Hello,

We sell drives and motion kits under our own name to builders of small dispensing, labelling and pick-and-place machines. Please design the AC servo motor, with built-in position feedback, for our smallest kit. It will be made for us under contract, 50,000 a year.

It is a 100 W motor: 0.32 N m continuously at 3,000 rpm, 0.95 N m peak, 5,000 rpm at most, both ways. Our drive gives three phases at up to 220 V, with 1.1 A continuous and 3.2 A peak per phase, and guards against overload. It supplies 5 V for the feedback and reads 17-bit position within one turn over RS-485. Its wiring starts at a four-way power plug and a nine-way signal plug, 300 to 500 mm from the motor. The axes are horizontal, so the shaft may turn freely without power.

The machines have the usual 40 mm servo face: 40 mm square, pilot 30 h7 by 2.5 mm, and two M4 socket screws diagonally opposite on a 46 mm circle. The shaft is 8 h6 and 25 mm long, with a 3 mm parallel key and an M3 thread in its end. It bears 78 N sideways, 20 mm from the face, and 54 N along the axis.

Motors stand side by side, often near solenoids, so only one side may extend beyond the 40 mm square. Allow 90 mm behind the face, 60 mm overall height without the free cables, and 500 g. Protection is IP65. The air reaches 40 °C, and the motor sits on an aluminium plate of at least 200 x 200 x 6 mm.

Our dealers must be able to change the feedback and its cable without disturbing the rotor.

The maker will be an established small-motor factory with winding, machining, grinding, presses, assembly and test, and regular suppliers of castings, forgings, extrusions, plastics, rubber, electronics, springs, plating and heat treatment.

Regards,
Product management

## Design

**What the shaft asks for**

1. **Load cases.** Rated power is 0.32 N m x 314 rad/s = 100 W. The side load acts 26.6 mm ahead of the front bearing's centre, and the bearings' centres are 48.9 mm apart. The rear bearing therefore takes 78 x 26.6 / 48.9 = 42 N, and the front one 120 N.

2. **Shaft.** I choose 42CrMo4, turned and ground. The weakest section in bending is the 7.6 mm circlip groove: 78 N x 23.6 mm over a section modulus of 43 mm³ gives 43 MPa. If the shaft were 8 mm thick throughout, the side load would bow it about 0.008 mm between the bearings, against an air gap of 0.3 mm. At peak torque the key carries 0.95 N m / 4 mm = 238 N, or 15 MPa on 13.5 x 1.2 mm of its flank.

**Finding the torque inside a 40 mm square**

3. **Magnets.** Ferrite gives roughly 0.4 T, and hot NdFeB about 1.2 T. With ferrite the 30 mm stack would grow to about 90 mm and use the whole permitted length before bearings or feedback. I use two rows of ten NdFeB magnets, each 15 mm long.

4. **Winding.** Twelve teeth each carry their own coil. The coils end only 4.1 mm beyond the stack, where a distributed winding would have crossing bundles. Twelve separate tooth segments would be easier to wind, but their joints would affect the roundness of the bore. A closed ring with 1.5 mm slot mouths still admits a winding needle. Each coil has 74 turns of 0.25 mm wire, so a phase has 4 x 74 = 296 turns.

5. **Current and voltage.** I estimate 0.375 N m per ampere with hot magnets, still to be tested. Less 0.023 N m of drag, 0.92 A gives 0.92 x 0.375 - 0.023 = 0.32 N m. Cold magnets give an estimated 0.40 N m per ampere, so the back voltage at 5,000 rpm is 0.40 x 524 / √3 = 121 V, well below 220 V.

6. **Smooth running.** Twelve teeth and ten poles cog 60 times a turn, every 6 degrees. Turning one magnet row by half of that, 3 degrees, sets the rows against each other. At 5,000 rpm a 1.3 g magnet pulls outward with about 3.5 N. Adhesive and a 0.1 mm glass-fibre wrap hold it.

**Getting the heat to the plate**

7. **Losses.** With a hot phase resistance near 10.7 ohms, copper loses 3 x 0.92² x 10.7 = 27 W. Iron and friction add an estimated 7 W. The stator is shrunk into an aluminium housing and its winding is potted in epoxy, so heat has a solid path to the flange.

8. **Keeping the stator still.** The fit has 0.04 mm of interference. At 98 °C aluminium outgrows steel by 36 x 9e-6 x 78 = 0.025 mm, which leaves little grip. A 1.5 mm spring pin in the stack's groove therefore stops it turning, and also clocks it.

**Keeping rotor and stator on one axis**

9. **Housing.** An extruded sleeve with a separate front flange would add a sealed joint and another centring error. One A380 die casting carries pilot, front bearing and stator. The bearing seat and seal seat open forward, so they are turned with the pilot. Round the stator, the walls are 1.7 mm on the flats and 1.4 mm at the roots of the bolt grooves.

10. **Bearings.** The front 698 is fixed both ways by a shoulder, a snap ring, the shaft's collar and a circlip. The rear 696 floats against a wave washer, so the shaft can grow with heat.

**Reading the angle beside solenoids**

11. **Sensor.** An optical disc would share its space with bearing grease. A magnet on the shaft's tail, 1 mm from a sensor chip, tolerates grease. A drawn steel cup in the rear cover screens it from stray fields.

12. **Separate screws.** The end shield has two screws of its own. The cover's two longer screws pass through it. A dealer can remove cover, board and lead while the rotor stays closed in.

**Two cables through one face**

13. **Exits.** A straight sealed connector with its mating plug needs more than 40 mm above the body, giving over 80 mm against the permitted 60. Low caps with leads keep to 52.9 mm. A hexagonal ferrule on each jacket, held between two ribs of its cap, takes pull and twist. The earth core has its own M3 screw on bare metal.

14. **Water.** The O-ring is squeezed from 1.0 to 0.8 mm, the cover gasket likewise, and the caps' gaskets from 1.5 to 1.15 mm. Each lead has a grommet. The shaft's lip seal is FKM because it runs hotter than nitrile bears.

**Making 50,000 a year**

- Housing, end shield and cover: die-cast A380, painted with joints and bores masked. Housing and end shield are machined at their fits; the cover is only drilled and tapped.
- Stator sheets: 0.5 mm electrical steel, stamped and phosphated. The rotor core's flux hardly changes, so plain 0.75 mm DC01 serves there.
- Insulators: moulded PBT-GF30 V0. Encoder spacer: moulded PBT-GF30. Caps: moulded PA6-GF30 V0.
- Balance rings: stamped brass. Magnet holder: turned brass. Magnetic screen: drawn steel.
- Gaskets: die-cut. Grommets: moulded. Both are still nitrile in the model and must change to FKM.
- Bought: bearings, clips, seals, magnets, wire, resin, screws, ferrules, plugs and electronic components.

**Putting it together**

1. Bond the stator sheets, fit liners, insulators and pins, wind and solder the coils, then add the connection ring.
2. Drive in the key pin. Warm the housing to 150 °C: its bore grows about 0.10 mm, and the stator slides in.
3. Solder the phase cores and pot the winding.
4. Fit the front bearing and snap ring, then the earth screw and power cap.
5. Build and balance the rotor. Press it in from behind while a tube backs the front bearing's inner ring. Fit the circlip and lip seal.
6. Close the end shield, lined up in a 40 mm gauge that is centred on the pilot. Bond on the magnet holder to a gauge, because the shaft's small shoulder gives it no useful stop.
7. Fit magnet, spacer, board and cover, with the cover lined up in the 40 mm gauge. Plug the encoder lead in through the cover's window, close its cap and store the electrical zero.

**Check against the brief**

- 0.32 N m at 3,000 rpm within 1.1 A: calculated at 0.92 A; to be tested.
- 0.95 N m within 3.2 A: estimated 1.0 N m at 2.85 A; to be tested.
- 5,000 rpm, both ways: to be tested.
- 17 bits and 5 V: provided by the chosen sensor chip; accuracy near solenoids to be tested.
- RS-485: missed so far. The sensor chip has no such output, and the board still needs a controller and a line driver. It must be laid out again with both, in types for 125 °C, their share of the 5 V supply worked out, and their heat checked: beside a frame at 98 °C, the board's plug and socket bear only 105 °C.
- Shaft loads: strength met. A notch factor of about 3 at the circlip groove turns 43 MPa into 130 MPa, against at least 300 MPa that 42CrMo4 bears in rotating bending. With 54 N along the axis and 13 N from the wave washer, the front bearing carries 0.56 x 120 + 1.6 x 67 = 174 N. Its rating of about 2,240 N gives (2,240 / 174)³ = 2,100 million turns, or 12,000 h at 3,000 rpm. The buyer has still to name the hours needed; bearing life to be tested.
- Machine face and shaft: sizes met, with pilot 30 h7 x 2.5 mm, two 4.5 mm holes on a 46 mm circle, and shaft 8 h6 x 25 mm with 3 mm key and M3 thread. Room for the screws is still open. A 7 mm screw head has only 0.1 mm to the groove's root, so play in the hole can make it touch. The groove must be milled 0.3 mm deeper beside the head, where the wall is 2.4 mm thick.
- Length: met, 79.1 of 90 mm with the label. Height: met, 52.9 of 60 mm. Other three sides: met by the sum. At a full 40 mm the first coat of paint would stand outside the square, so the castings are 39.6 mm across at their widest. With 0.05 mm of paint and 0.15 mm of casting tolerance on each side, that makes 39.6 + 2 x (0.05 + 0.15) = 40.0 mm. This leaves no room for the (2.7 - 2.5) / 2 = 0.1 mm that end shield and cover can shift on their screws, so both are lined up in a gauge before the screws are tightened; a dealer centres the cover on the end shield with a straight edge. The suppliers have still to agree to both limits before the dies are cut; to be measured.
- Mass: 435 g estimated, of 500 g; to be weighed with full-length leads.
- Plugs: met, four and nine ways. Lead length is set when ordering: the model's leads are far shorter, so the order must state 300 to 500 mm.
- IP65: to be tested.
- 40 °C air on the stated plate: I estimate 98 °C at the frame's rear and 108 °C in the winding. Nitrile is limited to 100 °C, so this is the tightest margin; to be tested. An estimate can't vouch for 2 °C, so O-ring, gaskets and grommets must change to FKM. A frame this hot burns at a touch, and so does the plate it heats: the kit's instructions must therefore demand, before release, that the machine has a guard round both that still lets air reach them, and that dealers let both cool before a repair. Any guard slows the air a little, so the heat test must be run inside one.
- Dealer repair: met for the encoder board and its cable. The bonded magnet stays on the shaft, and the electrical zero must be stored again.

I accept three further trade-offs. The power lead is potted in and changes with the stator. The winding has no temperature sensor and relies on the drive. The key is bonded, so it is not meant for frequent removal.

The model below doesn't yet show the RS-485 board, the deeper grooves beside the screw heads, or the O-ring, gaskets and grommets in FKM. All three hold up release.

design.py (build123d, millimetres) builds the pieces and their assembly, and ends with product, the parts list, where each made piece names the folder of its shop programs. Its other words: bodies: what moves as one, the first standing still; joins: how the copies of a body hold; joints: a tree, each at 0 in the pose drawn; flexible: thin and springy; cables: drawn only; order: each copy with the way it comes from, and how far; show: about six seconds of the product at work; stands: false if it is held, hung or bolted down; mounted: what a wall, door or bench holds; in_place: wound, tied or threaded where it sits; carries: the load of its use; yearly: how many are made in a year; spec: the ratings, loads, sizes and flows of such a product; drives: what moves each axis; tools: tool points with their payload. Part 1 of 2:

FILE: design.py
"""AC servo motor, 40 mm frame, 100 W, 220 V, with a 17-bit magnetic encoder."""

from math import asin, cos, degrees, radians, sin, sqrt, tan

from build123d import *


# Stations (_z) run along the shaft from the mounting face, negative toward the cover; y is up.

# Frame: the usual 40 mm servo flange, pilot 30 h7, two M4 bolts on a circle of 46
side, corner_r, flange_t = 40, 3, 5
pilot_d, pilot_h = 30, 2.5
bolt_circle, bolt_hole_d, bolt_angles = 46, 4.5, (135, 315)
groove_wall, groove_r, groove_edge_r = 12.4, 4.5, 1
housing_l, shield_t, cover_l = 55, 3.5, 20.5
outline_inset, barrel_inset = 0.2, 0.3  # room in the square of 40 for paint and casting tolerance; the barrel adds a fine step behind the flange
housing_z = -housing_l
shield_z = housing_z - shield_t
cover_z = shield_z - cover_l
lead_in = 0.4

# Threads: pitch, tap drill, clearance hole
metric = {2: (0.4, 1.6, 2.2), 2.5: (0.45, 2.05, 2.7), 3: (0.5, 2.5, 3.4)}

# Bearings and seals (bore, outside, width); the front bearing goes in and comes out through the pilot
front_bearing, rear_bearing, lip_seal = (8, 19, 6), (6, 15, 5), (8, 22, 4)
front_bearing_z, rear_bearing_z = -3.6, -53
journal_fit, front_seat_fit, seal_fit = 0.005, 0.01, 0.2  # journals k5, front seat M7, the seal's rubber skin
front_shoulder_z = front_bearing_z - front_bearing[2]
rear_end_z = rear_bearing_z - rear_bearing[2]
seal_z = pilot_h - lip_seal[2]
abutment_d = 17
bore_clip_groove_d, bore_clip_groove_w, bore_clip_t, bore_clip_w = 19.6, 1.1, 1, 1.75  # snap ring SB 19
bore_clip_play = 0.02  # at the groove's front wall, which sets the rotor's end play; the rest of the groove lies behind the bearing's face
bore_clip_groove_z = front_bearing_z + bore_clip_t + bore_clip_play - bore_clip_groove_w
shaft_clip_groove_d, shaft_clip_groove_w, shaft_clip_t = 7.6, 0.9, 0.8  # DIN 471
oring_d, oring_cord, oring_groove_d, oring_groove_w, oring_land = 34.5, 1, 34.7, 1.3, 0.5
wave_od, wave_id, wave_t, wave_free, wave_room, wave_overlap = 14.6, 11.4, 0.15, 1.3, 0.7, 0.5  # the free height also takes up the play of the balls and the snap ring

# Stator: twelve teeth with 74 turns of 0.25 wire each, potted in the housing
teeth, first_tooth = 12, 30
stator_d, stator_bore, shrink_fit = 36, 22.8, 0.04
sheet_t, sheets = 0.5, 60
stack_l = sheet_t * sheets
stack_front_z = -14.2
stack_rear_z = stack_front_z - stack_l
tooth_w, shoe_at, yoke_r, slot_mouth, slot_r = 2.5, 12.1, 16.7, 1.5, 0.5
key_groove_w, key_groove_depth, key_angle = 1.9, 0.55, 90
key_pin_d, key_pin_l, key_pin_reach, key_pin_x = 1.5, 4, 0.45, 0.6
liner_t = 0.15
insulator_d, insulator_bore, insulator_t, insulator_h, ring_stand_off = 35.1, 22.9, 1.5, 3.8, 1
insulator_fence_at = shoe_at + liner_t
gate_flat_at = 17.2  # the insulator's gate lies on a flat, 0.5 inside the housing's shoulder
coil_build, coil_gap, coil_wire_d, pin_wraps, link_r = 2.6, 1, 0.3, 3, 14.5  # the gap lets the winder's needle through
coil_core_l = stack_l + 2 * insulator_t
ring_od, ring_id, ring_t = 34.8, insulator_bore, 1
ring_z = stack_rear_z - insulator_h - ring_stand_off - ring_t
pin_d, pin_circle, pin_depth, pin_proud, pin_boss_d, pin_play = 0.6, 32.6, 2, 0.7, 2.2, 0.04
pin_l = pin_depth + ring_stand_off + ring_t + pin_proud
pin_tip_z = ring_z - pin_proud
phase_pad_r, phase_pad_d, phase_angles = 12.7, 0.9, {"U": 75, "V": 105, "W": 135}
core_wire_d, core_across = 1.2, {"U": 1.6, "V": -1.4, "W": -2.7}
core_z = ring_z - core_wire_d / 2
resin_z, resin_bore = -51.8, 23

# Rotor: two rows of ten crowned magnets, offset against cogging
poles, row_offset = 10, 3
core_sheet_t, row_sheets = 0.75, 20  # the flux in the core hardly changes, so its sheets may be thicker than the stator's
core_d, core_bore, rib_w, rib_h = 17.6, 9, 0.6, 0.5
magnet_t, magnet_edge, magnet_gap, wrap_t = 2.2, 1.9, 0.66, 0.1
balance_d, balance_t, putty_d, putty_circle = 20, 1, 2, 14.5

# Shaft: 8 h6 with a parallel key to DIN 6885
shaft_d, shaft_out, shaft_chamfer = 8, 25, 0.5
key_w, key_l, key_short, keyway_depth = 3, 15, 1, 1.8
key_z = shaft_out - key_short - key_l
end_thread, end_thread_l, end_drill_l, tip_centre_d, tail_centre_d = 3, 8, 10, 3.6, 2
collar_d, knurl_fit, neck_d, tail_d, tail_z = 11, 0.06, 7.8, 4.96, -61.9
collar_z = stack_front_z + balance_t
knurl_z = stack_rear_z - balance_t - 0.5
holder_z = rear_end_z - 0.4

# Inside the housing
mouth_d, mouth_z = 36.3, stack_rear_z - 0.8  # the stator slides freely as far as its key pin
relief_d, relief_z = 35.4, -10.3
boss_d, boss_z, pocket_z, pocket_d, core_draft = 22.2, -10.5, -3.5, 33.8, 1
wire_slot_w, wire_slot_l, wire_slot_z = 3, 8, -50.2
shield_screw_at, cover_screw_at = (14.5, 16.3), (17, 12)
housing_tap_l, housing_drill_l = 5.5, 7.5

# End shield
shield_flare = 0.5
spigot_d, spigot_l, spigot_bore = mouth_d - 0.03, 2.8, 31
hub_d, hub_hole_d, floating_play = 19.4, 11, 0.02
deck_d, deck_z = 30.6, -60
trench_d, trench_depth = 37.2, 1.8
lightening_r, lightening_w, lightening_depth, lightening_arcs = 12.7, 3.4, 2.2, ((58, 64), (178, 64), (298, 64))

# Encoder
holder_d, holder_bore, sensor_magnet, magnet_play = 8, 5, (6, 2.5), 0.05
magnet_face_z, sensor_gap, chip = -65, 1, (4.4, 5, 1)
board_d, board_t = 29.4, 1
board_z = magnet_face_z - sensor_gap - chip[2]
board_screw_circle, board_screw_angles = 24, (30, 150, 270)
spacer_d, spacer_wall, spacer_pilot_l, spacer_band, spacer_boss_d = 30, 1.1, 1, 3, 4.4
chip_window, chip_window_r, chip_nose_w, chip_play = (8.4, 6.2), 0.6, 2.4, 0.3
socket_size, socket_x, socket_y, plug_out, signal_wire_d = (7, 5.35, 4.2), -0.6, 10.5, 2.3, 0.7
screen_d, screen_t, screen_h, screen_r, screen_notch_w, screen_notch_z = 32.2, 0.5, 16, 2, 8.6, -73.6

# Encoder cover
cover_draft, cover_edge_r, seam_chamfer = 0.6, 1.5, 0.3
screw_recess_d, screw_recess_depth, recess_edge_r = 5.6, 2.8, 0.4
cover_bore, cover_end_t, cover_core_draft, lip_d, lip_h = 34, 2, 2, 37, 1
screen_z = cover_z + cover_end_t
head_pocket_d, head_pocket_depth = 5, 10
seat_h, seat_rear, seat_edge_r = 2, 0.8, 0.5
lead_window, lead_window_z = (8, 5.6, 1.5), board_z - board_t - socket_size[2] / 2  # over the socket, and wider than its plug
seat_tap_l, seat_drill_l = 3.8, 4.8
cover_gasket = (36.2, 31.8, 1)
label_size, label_y = (28, 9.5, 0.1), 1
heat_label_side, heat_label_at = 9, (9.2, -13.2)  # across, station

# Cable caps: x along the lead, z up from the face that carries them
gasket_t, gasket_room, cap_draft, cap_wall, hood_r, scoop_d, grommet_squeeze = 1.5, 1.15, 3, 1.4, 1.3, 4.1, 0.2
hood_blend_r, base_corner_r = 0.8, 0.9
seal_land = 1.4  # the gasket's width beside a screw's boss
ferrule_t, ferrule_l, ferrule_r, ferrule_bite, ferrule_play, grip_rib_t, heel_l = 0.6, 2, 1.5, 0.2, 0.12, 0.9, 1.4
power_cap_z, power_screw_x, power_screw_y = -42.5, 6.8, 8
power_base = [(9.9, 10.9), (-8.5, 10.9), (-10.5, 7.6), (-11.5, 3.8)]  # half of the outline
power_base_h, power_h, power_screw_seat = 3.7, 11.3, 2.2
power_boss_d = 5.2  # a wall of 1.5 between each screw's hole and the gasket
power_hood_foot, power_hood_top = (-10.2, 9.8, 9.7), (-9, 9.6, 5.3)  # rear, front, half width
power_room = [(0, -9.3, 2.3, 4.8), (power_base_h + 2, -8.4, 2.2, 4.7), (power_h - cap_wall, -7.8, 2.1, 4.3)]  # height, rear, front, half width
grip_l = ferrule_l + 2 * (ferrule_play + grip_rib_t)  # two ribs with the ferrule between them, from the room's front to the grommet
power_grip_x = power_room[0][2] + grip_l / 2
power_cable_d, power_cable_h = 7, 5.7
power_neck, power_collar = (power_grip_x + grip_l / 2, 10.2, 4.3), (10.2, 12.3, 5.1)  # from, to, radius
power_heel = (power_neck[0], power_neck[0] + heel_l, 4.3, 9.6)  # from, to, half width, height
power_corings = [(0, 8.3, 6.6, 2.2)]  # place, length, width
power_gasket = [(12.3, 5.1), (9.9, 5.1), (9.9, 6.3), (-9.8, 6.3), (-10.7, 3.6)]
power_window, sleeve_t = (-9.2, 2.4, 4.75), 0.25  # rear, front, half width
earth_at, earth_pad, earth_pad_h, earth_pad_r, earth_pad_slope = (-2.9, -1.3), (-5.9, 1.9, -4.3, 1.7), 2.7, 2.2, 47  # pad: rear, front, near and far side
lock_washer, lug_t, lug_reach, lug_barrel = (6, 3.2, 0.4), 0.5, 4.8, (1.9, 2.6)
encoder_cap_z, encoder_cap_y, encoder_cap_turn, encoder_screw_y = -68, 0.6, 30, 7.3
encoder_base = [(10.3, 5.5), (6.6, 10.3), (-6, 10.3), (-9, 4.3)]
encoder_base_h, encoder_h, encoder_screw_seat = 4.5, 10.9, 2.8
encoder_boss_d = 4.2  # wider than the screw's head
encoder_hood_foot, encoder_hood_top = (-8.5, 8.8, 7.4), (-5.8, 8.4, 4.7)
encoder_room = [(0, -6.4, 1.4, 4.2), (encoder_base_h + 2, -5.8, 1.3, 4.1), (encoder_h - cap_wall, -4.8, 1.2, 3.6)]
encoder_grip_x = encoder_room[0][2] + grip_l / 2
encoder_cable_d, encoder_cable_h = 6, 5.2
encoder_neck, encoder_collar = (encoder_grip_x + grip_l / 2, 9, 3.8), (9, 10, 3.9)
encoder_heel = (encoder_neck[0], encoder_neck[0] + heel_l, 5.2, 3.4)
encoder_corings = [(-4.4, 7.9, 2.4, 2), (4.6, 7.9, 3, 2)]
encoder_gasket = [(8.4, 4.2), (7, 5.7), (-7, 5.7), (-8, 3.8)]

# Plugs at the ends of the leads (ways across, ways high)
power_plug, encoder_plug, plug_pitch, plug_l = (2, 2), (3, 3), 4.2, 24
power_plug_place, encoder_plug_place = Location((-19, 40), 0), Location((-15, 55), 0)
power_lead_way = [(-18.5, 0.5, 46.8), (2, 22.5, 45.5), (2, 38, 26.5)]
encoder_lead_way = [(-54, 9.3, 48.2), (-42.5, 15.5, 53.2), (-27.5, 26, 54.5), (-2.5, 43.5, 36.5)]

UP = (Align.CENTER, Align.CENTER, Align.MIN)
tooth_angles = [first_tooth + k * 360 / teeth for k in range(teeth)]
half_pitch = 180 / teeth
motor = Location(Plane((0, 0, side / 2), x_dir=(0, 1, 0), z_dir=(1, 0, 0)))
power_seat = Location(Plane((0, side / 2 - barrel_inset, power_cap_z), x_dir=(0, 0, 1), z_dir=(0, 1, 0)))
encoder_seat = Location(Plane((encoder_cap_y, side / 2 + seat_h, encoder_cap_z), x_dir=(0, 0, 1), z_dir=(0, 1, 0))) * Rot(0, 0, encoder_cap_turn)
lead_hole_place = Location(Plane((socket_x, side / 2 + seat_h, lead_window_z), x_dir=(1, 0, 0), z_dir=(0, -1, 0)))
key_pin_place = power_seat * Pos(key_pin_x, 0, (stator_d - side) / 2 + barrel_inset - key_pin_reach)
wire_slot_place = power_seat * Pos(wire_slot_z - power_cap_z, 0)
power_screws = [(x, y) for x in (-power_screw_x, power_screw_x) for y in (-power_screw_y, power_screw_y)]
encoder_screws = [(0, -encoder_screw_y), (0, encoder_screw_y)]


def polar(r, angle):
    return r * cos(radians(angle)), r * sin(radians(angle))


def opposite(at):
    return [at, (-at[0], -at[1])]


def both_sides(half):
    return half + [(x, -y) for x, y in reversed(half)]


def level(z, down=False):
    return Plane((0, 0, z), x_dir=(1, 0, 0), z_dir=(0, 0, -1 if down else 1))


bolt_holes = [polar(bolt_circle / 2, a) for a in bolt_angles]
board_screws = [polar(board_screw_circle / 2, a) for a in board_screw_angles]


def half_section(*corners):
    """A section to revolve, from (diameter, station) corners."""
    with BuildSketch(Plane.XZ) as section:
        with BuildLine():
            Polyline(*[(d / 2, z) for d, z in corners], close=True)
        make_face()
    return section.sketch


def frame_outline(z, wall=None, edge_r=groove_edge_r, inset=outline_inset):
    """The square section at a station; with wall, it has the two bolt grooves."""
    with BuildSketch(level(z)) as outline:
        RectangleRounded(side - 2 * inset, side - 2 * inset, corner_r - inset)
        if wall:
            with Locations(*opposite((-wall - side / 2, wall + side / 2))):
                RectangleRounded(side, side, groove_r, mode=Mode.SUBTRACT)
            if edge_r:
                fillet([v for v in outline.vertices() if v.X * v.Y < 0 and abs(max(abs(v.X), abs(v.Y)) - side / 2 + inset) < 0.01], edge_r)
    return outline.sketch


def drill_point(d):
    return d / 2 * tan(radians(20))


def centre_depth(d):
    return d / 2 / tan(radians(30))


def drilled(place, d, depth, thread_l=0):
    """A blind hole down the place's z: the thread at its major diameter, then the tap drill with its point."""
    drill = metric[d][1]
    with BuildPart() as hole:
        revolve(half_section((0, 0), (d, 0), (d, -thread_l), (drill, -thread_l), (drill, -depth), (0, -depth - drill_point(drill))), Axis.Z)
    return place * hole.part


def from_behind(at, z):
    return Location((*at, z), (180, 0, 0))


def housing_skin():
    with BuildPart() as skin:
        extrude(frame_outline(0), -flange_t)
        extrude(frame_outline(-flange_t, groove_wall, inset=barrel_inset), flange_t - housing_l)
    return skin.part


def housing_pocket():
    """The cast ring of room round the front bearing's boss: (diameter, station) corners."""
    lean = 2 * (pocket_z - boss_z) * tan(radians(3 * core_draft))
    return [(pocket_d + lean / 3, relief_z), (pocket_d, pocket_z - 1), (pocket_d - 2, pocket_z), (boss_d + lean + 2, pocket_z), (boss_d + lean, pocket_z - 1), (boss_d, boss_z)]


def housing_room():
    """Mouth H7, stator seat JS6 with its shoulder, and the pocket: (diameter, station) corners from the mouth inward"""
    return [(mouth_d, mouth_z), (stator_d, mouth_z + 0.5), (stator_d, stack_front_z), (relief_d, stack_front_z), (relief_d, relief_z), *housing_pocket()]


def earth_pad_body(height=earth_pad_h):
    """The earth screw's pad under the power cap; one side slopes so that it leaves the die"""
    rear, front, near, far = earth_pad
    with BuildPart() as pad:
        for z in (-0.5, height):
            lean, run = ((earth_pad_h - z) * tan(radians(a)) for a in (cap_draft, earth_pad_slope))
            with BuildSketch(Plane(power_seat).offset(z)):
                with Locations(((rear + front) / 2, (near - lean + far + run) / 2)):
                    RectangleRounded(front - rear + 2 * lean, far + run - near + lean, earth_pad_r)
        loft(ruled=True)
    return pad.part


def make_housing():
    seat_d, groove_z = front_bearing[1] - front_seat_fit, bore_clip_groove_z + bore_clip_groove_w
    with BuildPart() as housing:
        add(housing_skin())
        add(earth_pad_body())
        revolve(half_section((0, 0), (pilot_d, 0), (pilot_d, pilot_h - lead_in), (pilot_d - 2 * lead_in, pilot_h), (0, pilot_h)), Axis.Z)
        revolve(half_section((0, housing_z), (mouth_d + 2 * lead_in, housing_z), (mouth_d, housing_z + lead_in), *housing_room(), (0, boss_z)), Axis.Z, mode=Mode.SUBTRACT)
        # Bearing seat M7 with its circlip groove, and the lip seal's seat H8: both open to the front, so they are cut with the pilot
        revolve(half_section((0, boss_z), (abutment_d, boss_z), (abutment_d, front_shoulder_z), (seat_d, front_shoulder_z), (seat_d, bore_clip_groove_z), (bore_clip_groove_d, bore_clip_groove_z),
                             (bore_clip_groove_d, groove_z), (seat_d, groove_z), (seat_d, seal_z - 0.3), (seat_d + 0.6, seal_z), (lip_seal[1], seal_z), (lip_seal[1], pilot_h - lead_in),
                             (lip_seal[1] + 2 * lead_in, pilot_h), (0, pilot_h)), Axis.Z, mode=Mode.SUBTRACT)
        with Locations(*[(*at, -flange_t) for at in bolt_holes]):
            Cylinder(bolt_hole_d / 2, flange_t, align=UP, mode=Mode.SUBTRACT)
        # Tapped holes for the end shield's and the cover's screws
        for at in opposite(shield_screw_at) + opposite(cover_screw_at):
            add(drilled(from_behind(at, housing_z), 2.5, housing_drill_l, housing_tap_l), mode=Mode.SUBTRACT)
        # Slot for the phase cores, the key pin's hole, M3 for the earth and four M2 holes under the cap
        with BuildSketch(Plane(power_seat).offset(earth_pad_h)):
            with Locations((wire_slot_z - power_cap_z, 0)):
                SlotOverall(wire_slot_l, wire_slot_w, rotation=90)
            with Locations((key_pin_x, 0)):
                Circle(key_pin_d / 2)
            with Locations(earth_at):
                Circle(1.5)
            with Locations(*power_screws):
                Circle(1)
        extrude(amount=-earth_pad_h - flange_t, mode=Mode.SUBTRACT)
    return housing.part


def shield_band():
    with BuildPart() as band:
        loft([frame_outline(housing_z, groove_wall, inset=barrel_inset), frame_outline(shield_z, groove_wall + shield_flare)], ruled=True)
    return band.part


def shield_pockets():
    """Cored pockets that leave ribs for the encoder's screws."""
    with BuildPart() as pockets:
        with BuildSketch(level(housing_z)):
            for start, sweep_angle in lightening_arcs:
                with BuildLine() as middle:
                    CenterArc((0, 0), lightening_r, start, sweep_angle)
                SlotArc(middle.wire(), lightening_w)
        extrude(amount=-lightening_depth, taper=8)
        fillet(pockets.edges().group_by(Axis.Z)[0], 0.8)
    return pockets.part


def shield_body():
    """The band with its spigot, bearing hub, gasket trench and encoder deck."""
    nose_z, floor_z = housing_z + spigot_l, shield_z + trench_depth
    with BuildPart() as body:
        add(shield_band())
        revolve(half_section((spigot_bore, housing_z), (spigot_d, housing_z), (spigot_d, nose_z - lead_in), (spigot_d - 2 * lead_in, nose_z), (spigot_bore + 0.6, nose_z)), Axis.Z)
        revolve(half_section((0, housing_z), (hub_d, housing_z), (hub_d - 0.6, nose_z), (0, nose_z)), Axis.Z)
        revolve(half_section((0, floor_z), (trench_d - 0.2, floor_z), (trench_d + 0.2, shield_z), (0, shield_z)), Axis.Z, mode=Mode.SUBTRACT)
        revolve(half_section((0, floor_z), (deck_d + 0.4, floor_z), (deck_d, deck_z), (0, deck_z)), Axis.Z)
        fillet([e for e in body.edges().filter_by(GeomType.CIRCLE) if abs(e.arc_center.Z - housing_z) < 0.01 and hub_d - 1 < 2 * e.radius < spigot_bore + 1], 0.5)
        fillet([e for e in body.edges().filter_by(GeomType.CIRCLE) if abs(e.arc_center.Z - floor_z) < 0.01], 0.5)
        add(shield_pockets(), mode=Mode.SUBTRACT)
    return body.part


def make_end_shield():
    nose_z, floor_z, seat_d = housing_z + spigot_l, rear_end_z - wave_room, rear_bearing[1] + floating_play
    with BuildPart() as shield:
        add(shield_body())
        # The O-ring's groove
        with Locations((0, 0, housing_z + oring_land)):
            add(tube(side, oring_groove_d, oring_groove_w), mode=Mode.SUBTRACT)
        # Seat H7 in which the rear bearing floats
        revolve(half_section((0, nose_z), (seat_d + 2 * lead_in, nose_z), (seat_d, nose_z - lead_in), (seat_d, floor_z), (hub_hole_d, floor_z), (hub_hole_d, deck_z + 0.3),
                             (hub_hole_d + 0.6, deck_z), (0, deck_z)), Axis.Z, mode=Mode.SUBTRACT)
        with BuildSketch(level(deck_z)):
            with Locations(*opposite(shield_screw_at), *opposite(cover_screw_at)):
                Circle(metric[2.5][2] / 2)
            with Locations(*board_screws):
                Circle(1)
        extrude(amount=housing_z - deck_z, mode=Mode.SUBTRACT)
    return shield.part


def cover_seat():
    """The octagonal seat of the encoder cap, between the cover's two ends."""
    outline = [(x - seat_rear * (x < 0), y) for x, y in both_sides(encoder_base)]
    with BuildPart() as seat:
        with BuildSketch(Plane(encoder_seat).offset(-2 * seat_h)):
            fillet(Polygon(*outline, align=None).vertices(), base_corner_r)
        extrude(amount=2 * seat_h, taper=cap_draft)
        with BuildSketch(Plane.YZ):
            with Locations((side / 2 + seat_h, cover_z)):
                ends = Rectangle(side, cover_l, align=(Align.MAX, Align.MIN))
            fillet(ends.vertices().group_by(Axis.Y)[0], seat_edge_r)
        extrude(amount=side / 2, both=True, mode=Mode.INTERSECT)
    return seat.part


def cover_room():
    """What the core forms: the round room and the pockets over the end shield's screws."""
    depth = cover_l + lip_h - cover_end_t
    with BuildPart() as room:
        with BuildSketch(level(shield_z + lip_h)):
            Circle(cover_bore / 2)
        extrude(amount=-depth, taper=cover_core_draft)
        fillet(room.edges().group_by(Axis.Z)[0], 1.5)
        with BuildSketch(level(shield_z)):
            with Locations(*opposite(shield_screw_at)):
                Circle(head_pocket_d / 2)
        extrude(amount=-head_pocket_depth, taper=1.5 * cover_core_draft)
    return room.part


def lead_hole():
    """The window for the board plug, with its lead-in."""
    with BuildPart() as hole:
        for depth, grown in ((-0.1, lead_in), (lead_in - 0.1, 0), (8, -8 * tan(radians(cap_draft)))):
            with BuildSketch(Plane(lead_hole_place).offset(depth)):
                RectangleRounded(lead_window[0] + 2 * grown, lead_window[1] + 2 * grown, lead_window[2] + grown)
        loft(ruled=True)
    return hole.part


def cover_skin():
    with BuildPart() as cover:
        extrude(frame_outline(shield_z, groove_wall + shield_flare, 0), -cover_l, taper=cover_draft)
        groove_edges = [e for e in cover.edges() if e.length > cover_l - 1 and abs((e @ 0).Z - (e @ 1).Z) > 1 and e.center().X * e.center().Y < 0 and max(abs(e.center().X), abs(e.center().Y)) > side / 2 - 1]
        fillet([*groove_edges, *cover.edges().group_by(Axis.Z)[0]], cover_edge_r)
        chamfer(cover.edges().group_by(Axis.Z)[-1], seam_chamfer)
        # Recesses for the screws' heads, open to the sides
        with BuildSketch(level(cover_z)):
            for x, y in opposite(cover_screw_at):
                with Locations((x * (1 + screw_recess_d / 2 / abs(x)), y)):
                    SlotCenterToCenter(screw_recess_d, screw_recess_d + 0.4)
        extrude(amount=screw_recess_depth, taper=4, mode=Mode.SUBTRACT)
        fillet(cover.edges(Select.NEW), recess_edge_r)
        add(cover_seat())
        # Lip that locates it and presses the gasket
        revolve(half_section((0, shield_z), (lip_d, shield_z), (lip_d - 0.3, shield_z + lip_h), (0, shield_z + lip_h)), Axis.Z)
    return cover.part


def make_encoder_cover():
    with BuildPart() as cover:
        add(cover_skin())
        add(cover_room(), mode=Mode.SUBTRACT)
        add(lead_hole(), mode=Mode.SUBTRACT)
        with Locations(*[(*at, cover_z) for at in opposite(cover_screw_at)]):
            Cylinder(metric[2.5][2] / 2, cover_l, align=UP, mode=Mode.SUBTRACT)
        for at in encoder_screws:
            add(drilled(encoder_seat * Pos(*at), 2, seat_drill_l, seat_tap_l), mode=Mode.SUBTRACT)
    return cover.part


def make_warning_label():
    with BuildPart() as label:
        with BuildSketch():
            RectangleRounded(*label_size[:2], 0.5)
        extrude(amount=label_size[2])
    return label.part


def make_heat_label():
    with BuildPart() as label:
        with BuildSketch():
            fillet(RegularPolygon(heat_label_side / sqrt(3), 3, rotation=-90).vertices(), 0.5)
        extrude(amount=label_size[2])
    return label.part


def shaft_profile():
    """The shaft's outside from the tip to the tail: (diameter, station) corners."""
    c, seat, front, rear = 0.3, core_bore + knurl_fit, front_bearing[0] + journal_fit, rear_bearing[0] + journal_fit
    groove_z = front_bearing_z + shaft_clip_groove_w
    return [(shaft_d - 2 * shaft_chamfer, shaft_out), (shaft_d, shaft_out - shaft_chamfer), (shaft_d, groove_z), (shaft_clip_groove_d, groove_z), (shaft_clip_groove_d, front_bearing_z),
            (front, front_bearing_z), (front, front_shoulder_z), (collar_d - 2 * c, front_shoulder_z), (collar_d, front_shoulder_z - c), (collar_d, collar_z), (seat, collar_z),
            (seat, knurl_z), (neck_d, knurl_z - 1.5), (neck_d, rear_bearing_z), (rear, rear_bearing_z), (rear, holder_z + c), (rear - 2 * c, holder_z), (tail_d, holder_z),
            (tail_d, tail_z + c), (tail_d - 2 * c, tail_z)]


def make_shaft():
    with BuildPart() as shaft:
        revolve(half_section((0, shaft_out - centre_depth(tip_centre_d)), (tip_centre_d, shaft_out), *shaft_profile(), (tail_centre_d, tail_z), (0, tail_z + centre_depth(tail_centre_d))), Axis.Z)
        add(drilled(Pos(0, 0, shaft_out), end_thread, end_drill_l, end_thread_l), mode=Mode.SUBTRACT)
        with BuildSketch(Plane((0, shaft_d / 2, shaft_out), x_dir=(0, 0, 1), z_dir=(0, 1, 0))):
            SlotOverall(2 * (shaft_out - key_z), key_w)
        extrude(amount=-keyway_depth, mode=Mode.SUBTRACT)
    return shaft.part


def make_key():
    with BuildPart() as key:
        with BuildSketch(Plane((0, 0, key_l), x_dir=(0, 0, 1), z_dir=(0, 1, 0))):
            SlotOverall(2 * key_l, key_w)
            Rectangle(key_l, 2 * key_w, align=(Align.MIN, Align.CENTER), mode=Mode.SUBTRACT)
        extrude(amount=key_w)
        chamfer(key.edges().group_by(Axis.Y)[-1], 0.2)
    return key.part


def slot_outline(inset=0):
    """One slot about the x axis, from its mouth in the bore to its round bottom; inset moves the teeth's sides and the bottom inward."""
    along, across = Vector(*polar(1, half_pitch)), Vector(*polar(1, half_pitch - 90))
    under_shoe, in_yoke = (along * at + across * (tooth_w / 2 + inset) for at in (shoe_at, stator_d))
    lip_x = (shoe_at - slot_mouth / 2 * along.Y) / along.X
    with BuildSketch() as slot:
        Polygon(*reversed(both_sides([(stator_bore / 2 - 1, slot_mouth / 2), (lip_x, slot_mouth / 2), (under_shoe.X, under_shoe.Y), (in_yoke.X, in_yoke.Y)])), align=None)
        with Locations(Rot(0, 0, 180)):
            Circle(yoke_r - inset, mode=Mode.INTERSECT)
        fillet([v for v in slot.vertices() if v.X > shoe_at + 1 and abs(v.Y) > 1], slot_r - inset)
    return slot.sketch


def key_groove(play=0):
    """The one groove that runs along the whole stator, over the key pin."""
    with BuildSketch() as groove:
        with PolarLocations(stator_d / 2, 1, key_angle):
            RectangleRounded(2 * (key_groove_depth + play), key_groove_w + 2 * play, 0.25)
    return groove.sketch


def stator_section(outside, bore, play=0):
    with BuildSketch() as section:
        Circle(outside / 2)
        Circle(bore / 2, mode=Mode.SUBTRACT)
        slot, groove = slot_outline(), key_groove(play)
        with PolarLocations(0, teeth, first_tooth + half_pitch):
            add(slot, mode=Mode.SUBTRACT)
        add(groove, mode=Mode.SUBTRACT)
    return section.sketch


def make_stator_lamination():
    with BuildPart() as sheet:
        extrude(stator_section(stator_d + shrink_fit, stator_bore), sheet_t)
    return sheet.part


def make_slot_liner():
    """It laps into both end insulators and locates them; its flaps are folded shut over the coils and drawn as one wall"""
    with BuildPart() as liner:
        for inset, mode in ((0, Mode.ADD), (liner_t, Mode.SUBTRACT)):
            with BuildSketch():
                add(slot_outline(inset))
                RegularPolygon(shoe_at + inset, teeth, major_radius=False, mode=Mode.SUBTRACT)
            extrude(amount=coil_core_l, mode=mode)
    return liner.part


def pin_boss():
    """The boss on the tooth that lies along x, joined to the insulator's rim."""
    with BuildSketch() as boss:
        with Locations((pin_circle / 2, 0)):
            Circle(pin_boss_d / 2)
            Rectangle(pin_boss_d / 2, pin_boss_d, align=(Align.MIN, Align.CENTER))
    return boss.sketch


def make_end_insulator():
    boss = pin_boss()
    with BuildPart() as insulator:
        extrude(stator_section(insulator_d, insulator_bore, 0.1), insulator_h + ring_stand_off)
        # The coils' beds lie between the inner fences and the rim, whose bosses hold the pins
        with BuildSketch(level(insulator_t)):
            Circle(yoke_r)
            RegularPolygon(insulator_fence_at, teeth, major_radius=False, rotation=half_pitch, mode=Mode.SUBTRACT)
            with PolarLocations(0, teeth, first_tooth):
                add(boss, mode=Mode.SUBTRACT)
        extrude(amount=insulator_h, mode=Mode.SUBTRACT)
        # Only the fences rise to the connection ring, and leave the pins free for the wire
        with BuildSketch(level(insulator_h)):
            Circle(stator_d / 2)
            Circle(pin_circle / 2 - pin_boss_d, mode=Mode.SUBTRACT)
        extrude(amount=ring_stand_off, mode=Mode.SUBTRACT)
        with BuildSketch(level(insulator_h)):
            with PolarLocations(pin_circle / 2, teeth, first_tooth):
                Circle((pin_d + pin_play) / 2)
        extrude(amount=-pin_depth, mode=Mode.SUBTRACT)
        # Flat that sinks the gate, so that its vestige passes the housing's shoulder
        split(bisect_by=Plane.YZ.offset(gate_flat_at), keep=Keep.BOTTOM)
    return insulator.part


def coil_room(spread=0):
    """The room of the coil on the tooth that lies along x, between the needle's lanes."""
    with BuildPart() as room:
        for at in (insulator_fence_at - spread, yoke_r + spread):
            with BuildSketch(Plane.YZ.offset(at)):
                RectangleRounded(2 * at * tan(radians(half_pitch)) - coil_gap, coil_core_l + 2 * coil_build, coil_build)
        loft(ruled=True)
    return room.part


def coil_tail(bore=pin_d + pin_play):
    """The coil's free end runs over the boss and is wrapped three times round the pin; the wraps are drawn as one sleeve"""
    wraps = Vector(pin_circle / 2, 0, -stack_l / 2 - insulator_h)
    start, end = wraps + (-2, 0, 0.1), wraps + (-(pin_d + coil_wire_d) / 2, 0, -0.5)
    with BuildPart() as tail:
        with BuildSketch(Plane(start, z_dir=end - start)):
            Circle(coil_wire_d / 2)
        extrude(amount=(end - start).length)
        with BuildSketch(level(wraps.Z)):
            with Locations((wraps.X, 0)):
                Circle(pin_d / 2 + coil_wire_d)
                if bore:
                    Circle(bore / 2, mode=Mode.SUBTRACT)
        extrude(amount=-pin_wraps * coil_wire_d)
    return tail.part


def make_coil():
    """74 turns; with their enamel they fill 66% of the room beside the needle's lane."""
    liner, boss = make_slot_liner(), pin_boss()
    with BuildPart() as coil:
        add(coil_room())
        Cylinder(yoke_r - liner_t, 2 * stack_l, rotation=(0, 0, 180), mode=Mode.INTERSECT)
        Box(stator_d, tooth_w + 2 * liner_t, coil_core_l, mode=Mode.SUBTRACT)
        with Locations((0, 0, -coil_core_l / 2)), PolarLocations(0, 2, -half_pitch, 2 * half_pitch, endpoint=True):
            add(liner, mode=Mode.SUBTRACT)
        extrude(boss, stack_l, both=True, mode=Mode.SUBTRACT)
        add(coil_tail())
    return coil.part


def make_coil_pin():
    with BuildPart() as pin:
        Cylinder(pin_d / 2, pin_l, align=UP)
        chamfer(pin.edges().filter_by(GeomType.CIRCLE), 0.1)
    return pin.part


def make_connection_ring():
    with BuildPart() as ring:
        with BuildSketch():
            Circle(ring_od / 2)
            Circle(ring_id / 2, mode=Mode.SUBTRACT)
            with PolarLocations(pin_circle / 2, teeth, first_tooth):
                Circle(pin_d / 2 + 0.1, mode=Mode.SUBTRACT)
            with Locations(*[polar(phase_pad_r, a) for a in phase_angles.values()]):
                Circle(phase_pad_d / 2, mode=Mode.SUBTRACT)
        extrude(amount=ring_t)
    return ring.part


def core_run(phase):
    """A phase core's way from the housing's slot, flat over the back of the connection ring, to its pad."""
    with BuildLine() as run:
        TangentArc((core_across[phase], side / 2 - barrel_inset, core_z), (*polar(phase_pad_r, phase_angles[phase]), core_z), tangent=(0, -1, 0))
    return run.edge()


def coil_link(angle):
    """The wire that crosses the needle's lane from one coil of a pair to the other, which is wound the other way round."""
    return Location((0, 0, stack_rear_z - insulator_t - 0.3), angle + half_pitch) * Edge.make_line((link_r, -coil_gap, 0), (link_r, coil_gap, 0))


def make_potting():
    """Epoxy, cast under vacuum round an expanding mandrel: it fills the slots and the liners' laps, and covers coils, pins, ring and cores."""
    potted = ((coil_room(liner_t / 2), coil_places), (coil_tail(0), coil_places), (make_end_insulator(), insulator_places), (make_slot_liner(), liner_places), (make_coil_pin(), pin_places),
              (make_connection_ring(), [Pos(0, 0, ring_z)]))
    wires = [*((core_run(phase), core_wire_d) for phase in phase_angles), *((coil_link(a), coil_wire_d) for a in tooth_angles[::2])]
    with BuildPart() as resin:
        revolve(half_section((resin_bore, resin_z), (mouth_d, resin_z), *housing_room(), (resin_bore, boss_z)), Axis.Z)
        with BuildSketch(Plane(wire_slot_place)):
            SlotOverall(wire_slot_l - 2 * sleeve_t, wire_slot_w - 2 * sleeve_t, rotation=90)
        extrude(amount=-3)
        extrude(Pos(0, 0, stack_rear_z) * stator_section(stator_d + shrink_fit, stator_bore), stack_l, mode=Mode.SUBTRACT)
        for piece, places in potted:
            add([place * piece for place in places], mode=Mode.SUBTRACT)
        add(key_pin_place * Solid.make_cylinder(key_pin_d / 2, key_pin_l), mode=Mode.SUBTRACT)
        for run, d in wires:
            with BuildSketch(Plane(run @ 0, z_dir=run % 0)):
                Circle(d / 2 + 0.05)
            sweep(path=run, mode=Mode.SUBTRACT)
    return resin.part


def make_key_pin():
    """A slotted spring pin, drawn as its hole squeezes it."""
    with BuildPart() as pin:
        add(tube(key_pin_d, key_pin_d - 0.6, key_pin_l))
        chamfer([e for e in pin.edges().filter_by(GeomType.CIRCLE) if e.radius > key_pin_d / 2 - 0.1], 0.15)
        Box(key_pin_d, 0.15, key_pin_l, align=(Align.MIN, Align.CENTER, Align.MIN), mode=Mode.SUBTRACT)
    return pin.part


def make_rotor_lamination():
    with BuildPart() as sheet:
        with BuildSketch():
            Circle(core_d / 2)
            with PolarLocations(core_d / 2, poles, 180 / poles):
                RectangleRounded(2 * rib_h, rib_w, 0.25)
            Circle(core_bore / 2, mode=Mode.SUBTRACT)
        extrude(amount=core_sheet_t)
    return sheet.part


def make_rotor_magnet():
    """A crowned arc about the x axis."""
    r, edge_r = core_d / 2, core_d / 2 + magnet_edge
    root, tip = (180 / poles - degrees(asin(magnet_gap / 2 / at)) for at in (r, edge_r))
    with BuildPart() as magnet:
        with BuildSketch():
            with BuildLine():
                ThreePointArc(polar(r, -root), (r, 0), polar(r, root))
                Line(polar(r, root), polar(edge_r, tip))
                ThreePointArc(polar(edge_r, tip), (r + magnet_t, 0), polar(edge_r, -tip))
                Line(polar(edge_r, -tip), polar(r, -root))
            make_face()
        extrude(amount=stack_l / 2)
    return magnet.part


def tube(outside, bore, length):
    with BuildPart() as ring:
        with BuildSketch():
            Circle(outside / 2)
            Circle(bore / 2, mode=Mode.SUBTRACT)
        extrude(amount=length)
    return ring.part


def make_magnet_wrap():
    return tube(core_d + 2 * (magnet_t + wrap_t), core_d + 2 * magnet_t, stack_l)


def make_balance_ring():
    with BuildPart() as ring:
        add(tube(balance_d, core_bore, balance_t))
        with PolarLocations(putty_circle / 2, poles):
            Hole(putty_d / 2)
    return ring.part


def bearing_rings(bore, outside, width):
    """Inner ring with its raceway, and outer ring with its seals and the row of balls."""
    race, land, c, ball = bore + 0.32 * (outside - bore), outside - 0.2 * (outside - bore), 0.3, 0.28 * (outside - bore)
    with BuildPart() as inner:
        revolve(half_section((bore, c), (bore + 2 * c, 0), (race, 0), (race, width), (bore + 2 * c, width), (bore, width - c)), Axis.Z)
        with Locations((0, 0, width / 2)):
            Torus((bore + outside) / 4, ball / 2 + 0.02, mode=Mode.SUBTRACT)
    with BuildPart() as outer:
        revolve(half_section((race + 0.1, c), (land, c), (land, 0), (outside - 2 * c, 0), (outside, c), (outside, width - c), (outside - 2 * c, width), (land, width),
                             (land, width - c), (race + 0.1, width - c)), Axis.Z)
        with Locations((0, 0, width / 2)):
            Torus((bore + outside) / 4, ball / 2)
    return inner.part, outer.part


def circlip(rim, ears, t, hole_d):
    """A circlip seated in its groove: rim is its outside and its bore, ears the circle of the plier holes."""
    with BuildPart() as clip:
        with BuildSketch():
            Circle(rim[0] / 2)
            Circle(rim[1] / 2, mode=Mode.SUBTRACT)
            holes = [(x, sqrt((ears / 2) ** 2 - x * x)) for x in (-hole_d - 0.3, hole_d + 0.3)]
            with Locations(*holes):
                Circle(hole_d / 2 + 0.6)
                Circle(hole_d / 2, mode=Mode.SUBTRACT)
            with Locations((0, ears / 2)):
                Rectangle(1, ears / 2, mode=Mode.SUBTRACT)
        extrude(amount=t)
    return clip.part


def make_bore_circlip():
    """It has no ears, and so clears those of the shaft's circlip; a pick takes it out by its slanted ends."""
    with BuildPart() as clip:
        with BuildSketch():
            Circle(bore_clip_groove_d / 2)
            Circle(bore_clip_groove_d / 2 - bore_clip_w, mode=Mode.SUBTRACT)
            Polygon((-1.8, 7), (1.8, 7), (3.6, 10), (-3.6, 10), align=None, mode=Mode.SUBTRACT)
        extrude(amount=bore_clip_t)
    return clip.part


def make_shaft_circlip():
    return circlip((10.6, shaft_clip_groove_d), 11.2, shaft_clip_t, 1.2)


def make_wave_washer():
    """Three waves; it is drawn a little under its free height, reaching into the bearing's ring that it presses"""
    rise = wave_room + wave_overlap - wave_t
    rims = [Edge.make_spline([(*polar(d / 2, a), rise * (1 + cos(radians(3 * a))) / 2) for a in range(0, 360, 15)], periodic=True) for d in (wave_id, wave_od)]
    with BuildPart() as washer:
        add(Solid.extrude(Face.make_surface_from_curves(*rims), (0, 0, wave_t)))
    return washer.part


def make_lip_seal():
    bore, outside, width = lip_seal[0], lip_seal[1] + seal_fit, lip_seal[2]
    with BuildPart() as seal:
        revolve(half_section((outside, 0), (outside, width - 0.3), (outside - 0.6, width), (bore + 0.4, width), (bore + 0.4, width - 0.6), (bore + 1.6, width - 1.4), (bore - 0.3, 1.2),
                             (bore + 1, 0.5), (bore + 2.8, 0.5), (bore + 3.4, width - 1.2), (outside - 2.4, width - 1.2), (outside - 2.4, 0)), Axis.Z)
    return seal.part


def make_oring():
    with BuildPart() as ring:
        Torus((oring_d + oring_cord) / 2, oring_cord / 2)
    return ring.part


def make_magnet_holder():
    length, bore, pocket = holder_z - magnet_face_z, holder_bore, sensor_magnet[0] + magnet_play
    with BuildPart() as holder:
        revolve(half_section((bore + 0.4, length), (holder_d - 0.6, length), (holder_d, length - 0.3), (holder_d, 0.2), (holder_d - 0.4, 0), (pocket + 0.4, 0), (pocket, 0.2),
                             (pocket, sensor_magnet[1]), (bore, sensor_magnet[1]), (bore, length - 0.2)), Axis.Z)
    return holder.part


def make_sensor_magnet():
    with BuildPart() as magnet:
        Cylinder(sensor_magnet[0] / 2, sensor_magnet[1], align=UP)
        chamfer(magnet.edges().filter_by(GeomType.CIRCLE), 0.15)
    return magnet.part


def sensor_window():
    """It clears the sensor's solder joints by 0.6; two noses centre the chip by its body."""
    with BuildPart() as window:
        with BuildSketch(level(board_z)):
            RectangleRounded(*chip_window, chip_window_r)
            with GridLocations(0, chip[1] + chip_play + chip_nose_w, 1, 2):
                RectangleRounded(chip_nose_w, chip_nose_w, 0.4, mode=Mode.SUBTRACT)
        extrude(amount=spacer_wall)
    return window.part


def make_encoder_spacer():
    under, lean, pilot = board_z + spacer_wall, 0.2, hub_hole_d - 0.1
    with BuildPart() as spacer:
        # Skirt, top plate, and the tube that centres it in the end shield
        revolve(half_section((0, board_z), (spacer_d - lean, board_z), (spacer_d, deck_z - spacer_band), (spacer_d, deck_z), (spacer_d - 2 * spacer_wall, deck_z),
                             (spacer_d - 2 * spacer_wall - lean, under), (pilot + lean, under), (pilot, deck_z - 0.5), (pilot, deck_z + spacer_pilot_l - 0.3), (pilot - 0.4, deck_z + spacer_pilot_l),
                             (pilot - 2 * spacer_wall + lean, deck_z + spacer_pilot_l), (pilot - 2 * spacer_wall, under), (0, under)), Axis.Z)
        with BuildSketch(level(under)):
            with Locations(*board_screws):
                Circle(spacer_boss_d / 2 + lean)
        extrude(amount=deck_z - under, taper=1)
        with BuildSketch(level(deck_z)):
            with Locations(*board_screws):
                Circle(metric[2][2] / 2 + 0.1)
        extrude(amount=board_z - deck_z, taper=0.6, mode=Mode.SUBTRACT)
        add(sensor_window(), mode=Mode.SUBTRACT)
    return spacer.part


def make_encoder_board():
    """Its underside, with the sensor, faces the magnet."""
    with BuildPart() as board:
        with BuildSketch():
            Circle(board_d / 2)
            with Locations(*board_screws):
                Circle(metric[2][2] / 2, mode=Mode.SUBTRACT)
        extrude(amount=board_t)
    return board.part


def make_angle_sensor():
    with BuildPart() as sensor:
        Box(*chip, align=UP)
        with GridLocations(chip[0] + 1, 0.65, 2, 8):
            Box(1, 0.25, 0.2, align=UP)
    return sensor.part


def make_encoder_socket():
    w, depth, h = socket_size
    with BuildPart() as socket:
        Box(w, depth, h, align=UP)
        with Locations((0, 0.6, 0.5)):
            Box(w - 1, depth - 1.2, h - 1, align=UP, mode=Mode.SUBTRACT)
        with Locations((0, 0.6, h - 0.5)):
            Box(1, depth - 1.2, 0.5, align=UP, mode=Mode.SUBTRACT)
    return socket.part


def make_board_plug():
    w, depth, h = socket_size
    with BuildPart() as plug:
        with Locations((0, 0.6, 0.5)):
            Box(w - 1, depth - 1.2, h - 1, align=UP)
        with Locations((0, 0.6, h - 0.5)):
            Box(0.9, depth - 1.2, 0.4, align=UP)
        with Locations((0, (depth + plug_out) / 2, 0.2)):
            Box(w - 0.8, plug_out, h - 0.4, align=UP)
    return plug.part


def screen_cup(d, height, r):
    with BuildPart() as cup:
        with Locations((0, 0, screen_h - height)):
            Cylinder(d / 2, height, align=UP)
        fillet(cup.edges().group_by(Axis.Z)[0], r)
    return cup.part


def make_magnetic_screen():
    bore, notch = screen_d - 2 * screen_t, screen_notch_z - screen_z
    with BuildPart() as screen:
        add(screen_cup(screen_d, screen_h, screen_r + screen_t))
        add(screen_cup(bore, screen_h - screen_t, screen_r), mode=Mode.SUBTRACT)
        # Notch for the encoder's plug, wider than the cover's window
        with BuildSketch(Plane.XZ):
            with Locations((socket_x, notch + screen_h)):
                RectangleRounded(screen_notch_w, 2 * screen_h, 1)
        extrude(amount=-spacer_d, mode=Mode.SUBTRACT)
    return screen.part


def make_cover_gasket():
    return tube(*cover_gasket)


def oblong(z, rear, front, half):
    with BuildSketch(level(z)) as outline:
        with Locations(((rear + front) / 2, 0)):
            Rectangle(front - rear, 2 * half)
    return outline.sketch


def arch(x, r, height, floor):
    """A round-topped outline across the lead; its legs spread for draft."""
    with BuildSketch(Plane.YZ.offset(x)) as outline:
        with BuildLine():
            ThreePointArc((r, height), (0, height + r), (-r, height))
            Polyline((-r, height), (-r - 0.1, floor), (r + 0.1, floor), (r, height))
        make_face()
    return outline.sketch


def heel_block(start, end, half, height, floor):
    with BuildPart() as heel:
        extrude(oblong(floor, start, end, half), height - floor, taper=0.6)
    return heel.part


def ferrule_section(x, cable_d, cable_h, play=0):
    """A hexagon about the lead, with two flats upright."""
    with BuildSketch(Plane.YZ.offset(x)) as section:
        with Locations((0, cable_h)):
            fillet(RegularPolygon(cable_d / 2 + ferrule_t + play, 6, major_radius=False, rotation=90).vertices(), ferrule_r)
    return section.sketch


def ferrule_pocket(x, cable_d, cable_h):
    """Its walls stop the ferrule from turning; the ribs before and behind it take pull and push."""
    reach, half = ferrule_l / 2 + ferrule_play, cable_d / 2 + ferrule_t + ferrule_play
    with BuildPart() as pocket:
        extrude(ferrule_section(x, cable_d, cable_h, ferrule_play / 2), reach, both=True)
        Box(side, side, cable_h + half * tan(radians(30)), align=UP)
        add(heel_block(x - reach, x + reach, half, 2 * cable_h, 0), mode=Mode.INTERSECT)
    return pocket.part


def gasket_outline(gasket, screws, boss_d):
    """It is notched for the bosses, through which the screws clamp the cap to the metal"""
    with BuildSketch() as outline:
        Polygon(*both_sides(gasket), align=None)
        with Locations(*screws):
            Circle(boss_d / 2, mode=Mode.SUBTRACT)
    return outline.sketch

def cap_room(rows, grip_x, neck, heel, cable_d, cable_h, gasket, corings, base_h, screws, boss_d):
    """What the core forms: the gasket's recess, the room for the cores, the ferrule's pocket, and the notch that drops over the grommet."""
    with BuildPart() as room:
        loft([oblong(*row) for row in rows], ruled=True)
        # The wall swells beside the bosses, to press the gasket's whole width
        with BuildSketch(level(gasket_room)):
            with Locations(*screws):
                Circle(boss_d / 2 + seal_land)
        extrude(amount=rows[-1][0], taper=-core_draft, mode=Mode.SUBTRACT)
        # The rear rib passes only the cores, the front rib the jacket
        extrude(arch(grip_x, cable_d / 2 - 0.5, cable_h, 0), grip_l * 0.6, dir=(-1, 0, 0))
        extrude(arch(grip_x, cable_d / 2 + 0.05, cable_h, 0), grip_l * 0.6, dir=(1, 0, 0))
        add(ferrule_pocket(grip_x, cable_d, cable_h))
        extrude(arch(neck[0], neck[2] - grommet_squeeze, cable_h, 0), 10)
        add(heel_block(*heel, 0))
        extrude(gasket_outline(gasket, screws, boss_d), gasket_room)
        with BuildSketch():
            for x, y, length, width in corings:
                with Locations((x, y), (x, -y)):
                    SlotOverall(length, width)
        extrude(amount=base_h - 1.1, taper=2)
    return room.part


def cap_flanks(base, height):
    with BuildPart() as flanks:
        with BuildSketch():
            Polygon(*both_sides(base), align=None)
        extrude(amount=height + 1, taper=cap_draft)
        fillet([e for e in flanks.edges() if 1 < e.center().Z < height], base_corner_r)
    return flanks.part


def cap_skin(base, base_h, height, foot, top, screws, screw_seat):
    with BuildPart() as skin:
        loft([oblong(base_h, *foot), oblong(height, *top)], ruled=True)
        fillet([e for e in skin.edges() if e.center().Z > base_h + 1 and e.center().X < top[1] - 1], hood_r)
        Box(side, side, base_h, align=UP)
        fillet(skin.faces().filter_by(Plane.XY).sort_by(Axis.Z)[1].inner_wires()[0].edges(), hood_blend_r)
        add(cap_flanks(base, height), mode=Mode.INTERSECT)
        # Scoops down to the screws' seats
        with Locations(*[(*at, screw_seat) for at in screws]):
            Cone(scoop_d / 2, scoop_d / 2 + 0.12, height, align=UP, mode=Mode.SUBTRACT)
        with Locations(*screws):
            Cylinder(metric[2][2] / 2, screw_seat, align=UP, mode=Mode.SUBTRACT)
    return skin.part


def power_cap_skin():
    return cap_skin(power_base, power_base_h, power_h, power_hood_foot, power_hood_top, power_screws, power_screw_seat)


def power_cap_room():
    return cap_room(power_room, power_grip_x, power_neck, power_heel, power_cable_d, power_cable_h, power_gasket, power_corings, power_base_h, power_screws, power_boss_d)


def make_power_cap():
    with BuildPart() as cap:
        add(power_cap_skin())
        add(power_cap_room(), mode=Mode.SUBTRACT)
    return cap.part


def encoder_cap_skin():
    return cap_skin(encoder_base, encoder_base_h, encoder_h, encoder_hood_foot, encoder_hood_top, encoder_screws, encoder_screw_seat)


def encoder_cap_room():
    return cap_room(encoder_room, encoder_grip_x, encoder_neck, encoder_heel, encoder_cable_d, encoder_cable_h, encoder_gasket, encoder_corings, encoder_base_h, encoder_screws, encoder_boss_d)


def make_encoder_cap():
    with BuildPart() as cap:
        add(encoder_cap_skin())
        add(encoder_cap_room(), mode=Mode.SUBTRACT)
    return cap.part


def grommet(neck, collar, heel, cable_d, cable_h):
    """Its heel is caught inside the cap, which squeezes its neck onto the lead."""
    with BuildPart() as bush:
        for start, end, r in (neck, collar):
            extrude(arch(start, r, cable_h, gasket_room), end - start)
        add(heel_block(*heel, gasket_room))
        with BuildSketch(Plane.YZ):
            with Locations((0, cable_h)):
                Circle(cable_d / 2)
        extrude(amount=collar[1], mode=Mode.SUBTRACT)
    return bush.part


def make_power_grommet():
    return grommet(power_neck, power_collar, power_heel, power_cable_d, power_cable_h)


def make_encoder_grommet():
    return grommet(encoder_neck, encoder_collar, encoder_heel, encoder_cable_d, encoder_cable_h)


def ferrule(cable_d):
    """Along x, as it is crimped into the jacket."""
    with BuildPart() as sleeve:
        extrude(ferrule_section(0, cable_d, 0), ferrule_l / 2, both=True)
        Cylinder(cable_d / 2 - ferrule_bite, ferrule_l, rotation=(0, 90, 0), mode=Mode.SUBTRACT)
    return sleeve.part


def make_power_ferrule():
    return ferrule(power_cable_d)


def make_encoder_ferrule():
    return ferrule(encoder_cable_d)


def make_power_gasket():
    rear, front, half = power_window
    with BuildPart() as gasket:
        extrude(gasket_outline(power_gasket, power_screws, power_boss_d), gasket_t)
        # The window over the slot and the earth pad narrows between the rear bosses
        with BuildSketch():
            with Locations(((rear + front) / 2, 0)):
                RectangleRounded(front - rear, 2 * half, 1.5)
            with Locations(*power_screws):
                Circle(power_boss_d / 2 + seal_land, mode=Mode.SUBTRACT)
        extrude(amount=gasket_t, mode=Mode.SUBTRACT)
    return gasket.part


def make_encoder_gasket():
    window = (encoder_seat.inverse() * lead_hole_place).position
    with BuildPart() as gasket:
        with BuildSketch():
            add(gasket_outline(encoder_gasket, encoder_screws, encoder_boss_d))
            with Locations((window.X, window.Y)):
                RectangleRounded(*lead_window, rotation=90 - encoder_cap_turn, mode=Mode.SUBTRACT)
        extrude(amount=gasket_t)
    return gasket.part


def make_earth_lug():
    """A flag terminal: its barrel hangs beside the ring, over the pad's slope."""
    barrel_d, barrel_l = lug_barrel
    with BuildPart() as lug:
        with BuildSketch():
            Circle(2.75)
            Rectangle(barrel_l, lug_reach, align=(Align.CENTER, Align.MIN))
            Circle(lock_washer[1] / 2, mode=Mode.SUBTRACT)
        extrude(amount=lug_t)
        with Locations((0, lug_reach, lug_t - barrel_d / 2)):
            Cylinder(barrel_d / 2, barrel_l, rotation=(0, 90, 0))
    return lug.part


def make_lock_washer():
    with BuildPart() as washer:
        add(tube(*lock_washer))
        with PolarLocations(lock_washer[0] / 2, 9):
            Box(1.4, 0.3, 2, mode=Mode.SUBTRACT)
    return washer.part


def make_power_sleeve():
    with BuildPart() as sleeve:
        with BuildSketch():
            SlotOverall(wire_slot_l, wire_slot_w, rotation=90)
            SlotOverall(wire_slot_l - 2 * sleeve_t, wire_slot_w - 2 * sleeve_t, rotation=90, mode=Mode.SUBTRACT)
        extrude(amount=(stator_d - side) / 2 + barrel_inset)
    return sleeve.part


def lead_plug(across, high):
    """A latching nylon plug along -x, lying on z = 0; its lead comes in at x = 0."""
    w, h = across * plug_pitch + 1.4, high * plug_pitch + 1.4
    with BuildPart() as plug:
        Box(0.6 * plug_l, w, h, align=(Align.MAX, Align.CENTER, Align.MIN))
        chamfer(plug.edges().filter_by(Axis.X), 0.5)
        with BuildSketch(Plane.YZ.offset(-plug_l)):
            with Locations((0, h / 2)), GridLocations(plug_pitch, plug_pitch, across, high):
                RectangleRounded(3.5, 3.5, 1)
                Circle(1, mode=Mode.SUBTRACT)
            # Key
            with Locations((plug_pitch * (across - 1) / 2, h - 0.7)):
                Rectangle(1, 1)
        extrude(amount=0.4 * plug_l)
        # Latch
        with BuildSketch(Plane.XZ):
            Polygon((-8, h), (-8, h + 1.2), (-2, h + 1.8), (-2, h + 2.8), (-20, h + 2.2), (-19, h + 0.4), (-18, h + 0.4), (-18, h + 1.2), (-10, h + 1.2), (-10, h), align=None)
        extrude(amount=1.8, both=True)
    return plug.part


def make_power_plug():
    return lead_plug(*power_plug)


def make_encoder_plug():
    return lead_plug(*encoder_plug)


def shank(d, length):
    return [(0, -length), (0.76 * d, -length), (d, 0.12 * d - length), (d, 0)]


def cap_screw(length, d=2.5, head_d=4.5, key_af=2):
    with BuildPart() as screw:
        revolve(half_section(*shank(d, length), (head_d, 0), (head_d, d - 0.25), (head_d - 0.4, d), (0, d)), Axis.Z)
        with BuildSketch(level(d)):
            RegularPolygon(key_af / 2, 6, major_radius=False)
        extrude(amount=-0.55 * d, mode=Mode.SUBTRACT)
        # Knurl
        with BuildSketch(level(0.4)):
            with PolarLocations(head_d / 2, 24):
                Rectangle(0.18, 0.18, rotation=45)
        extrude(amount=d, mode=Mode.SUBTRACT)
    return screw.part


def pan_screw(d, length):
    head_d, head_h = {2: (4, 1.6), 3: (5.6, 2.4)}[d]
    with BuildPart() as screw:
        revolve(half_section(*shank(d, length), (head_d, 0), (head_d, head_h), (0, head_h)), Axis.Z)
        fillet(screw.edges().group_by(Axis.Z)[-1], 0.55 * head_h)
        with BuildSketch(level(head_h)):
            Rectangle(d, 0.22 * d)
            Rectangle(0.22 * d, d)
        extrude(amount=-0.6 * head_h, mode=Mode.SUBTRACT)
    return screw.part


def at_station(z, turn=0):
    return motor * Pos(0, 0, z) * Rot(0, 0, turn)


def facing_back(z, at=(0, 0)):
    """Turned about the upright, so that its z points to the cover."""
    return motor * Location((*at, z), (0, 180, 0))


row_turns = [0, row_offset]
insulator_places = [Pos(0, 0, stack_front_z), Location((0, 0, stack_rear_z), (0, 180, 0))]
liner_places = [Location((0, 0, stack_rear_z - insulator_t), a + half_pitch) for a in tooth_angles]
coil_places = [Location((0, 0, stack_rear_z + stack_l / 2), a) for a in tooth_angles]
pin_places = [Pos(*polar(pin_circle / 2, a), pin_tip_z) for a in tooth_angles]
socket_place = facing_back(board_z - board_t, (socket_x, socket_y))
earth_place = motor * power_seat * Pos(*earth_at, earth_pad_h)
lug_place = earth_place * Pos(0, 0, lock_washer[2])

if __name__ == "__main__":
    stator_sheet, rotor_sheet, liner, insulator, coil, pin = make_stator_lamination(), make_rotor_lamination(), make_slot_liner(), make_end_insulator(), make_coil(), make_coil_pin()
    magnet, balance_ring = make_rotor_magnet(), make_balance_ring()
    front_inner, front_outer = bearing_rings(*front_bearing)
    rear_inner, rear_outer = bearing_rings(*rear_bearing)
    shield_screw, cover_screw, board_screw, power_screw, encoder_screw = cap_screw(8), cap_screw(25), pan_screw(2, 12), pan_screw(2, 5), pan_screw(2, 6)
    assembly = Compound(children=[
        motor * make_housing(),  # Housing-1
        motor * make_end_shield(),  # End shield-1
        motor * make_encoder_cover(),  # Encoder cover-1
        facing_back(cover_z, (0, label_y)) * make_warning_label(),  # Warning label-1
        motor * power_seat * Pos(heat_label_at[1] - power_cap_z, heat_label_at[0]) * make_heat_label(),  # Heat label-1
        *[at_station(stack_rear_z + k * sheet_t) * stator_sheet for k in range(sheets)],  # Stator lamination
        *[motor * place * liner for place in liner_places],  # Slot liner
        *[motor * place * insulator for place in insulator_places],  # End insulator
        *[motor * place * coil for place in coil_places],  # Coil
        *[motor * place * pin for place in pin_places],  # Coil pin
        at_station(ring_z) * make_connection_ring(),  # Connection ring-1
        motor * make_potting(),  # Potting-1
        motor * key_pin_place * make_key_pin(),  # Key pin-1
        motor * make_shaft(),  # Shaft-1
        motor * Pos(0, shaft_d / 2 - keyway_depth, key_z) * make_key(),  # Key-1
        *[at_station(z) * balance_ring for z in (stack_front_z, stack_rear_z - balance_t)],  # Balance ring
        *[at_station(stack_front_z - (k + 1) * core_sheet_t, row_turns[k // row_sheets]) * rotor_sheet for k in range(2 * row_sheets)],  # Rotor lamination
        *[at_station(stack_front_z - (row + 1) * stack_l / 2, turn + k * 360 / poles) * magnet for row, turn in enumerate(row_turns) for k in range(poles)],  # Rotor magnet
        at_station(stack_rear_z) * make_magnet_wrap(),  # Magnet wrap-1
        at_station(front_shoulder_z) * front_inner,  # Front bearing inner ring-1
        at_station(front_shoulder_z) * front_outer,  # Front bearing outer ring-1
        at_station(rear_end_z) * rear_inner,  # Rear bearing inner ring-1
        at_station(rear_end_z) * rear_outer,  # Rear bearing outer ring-1
        at_station(front_bearing_z) * make_bore_circlip(),  # Bore circlip-1
        at_station(front_bearing_z) * make_shaft_circlip(),  # Shaft circlip-1
        at_station(rear_end_z - wave_room) * make_wave_washer(),  # Wave washer-1
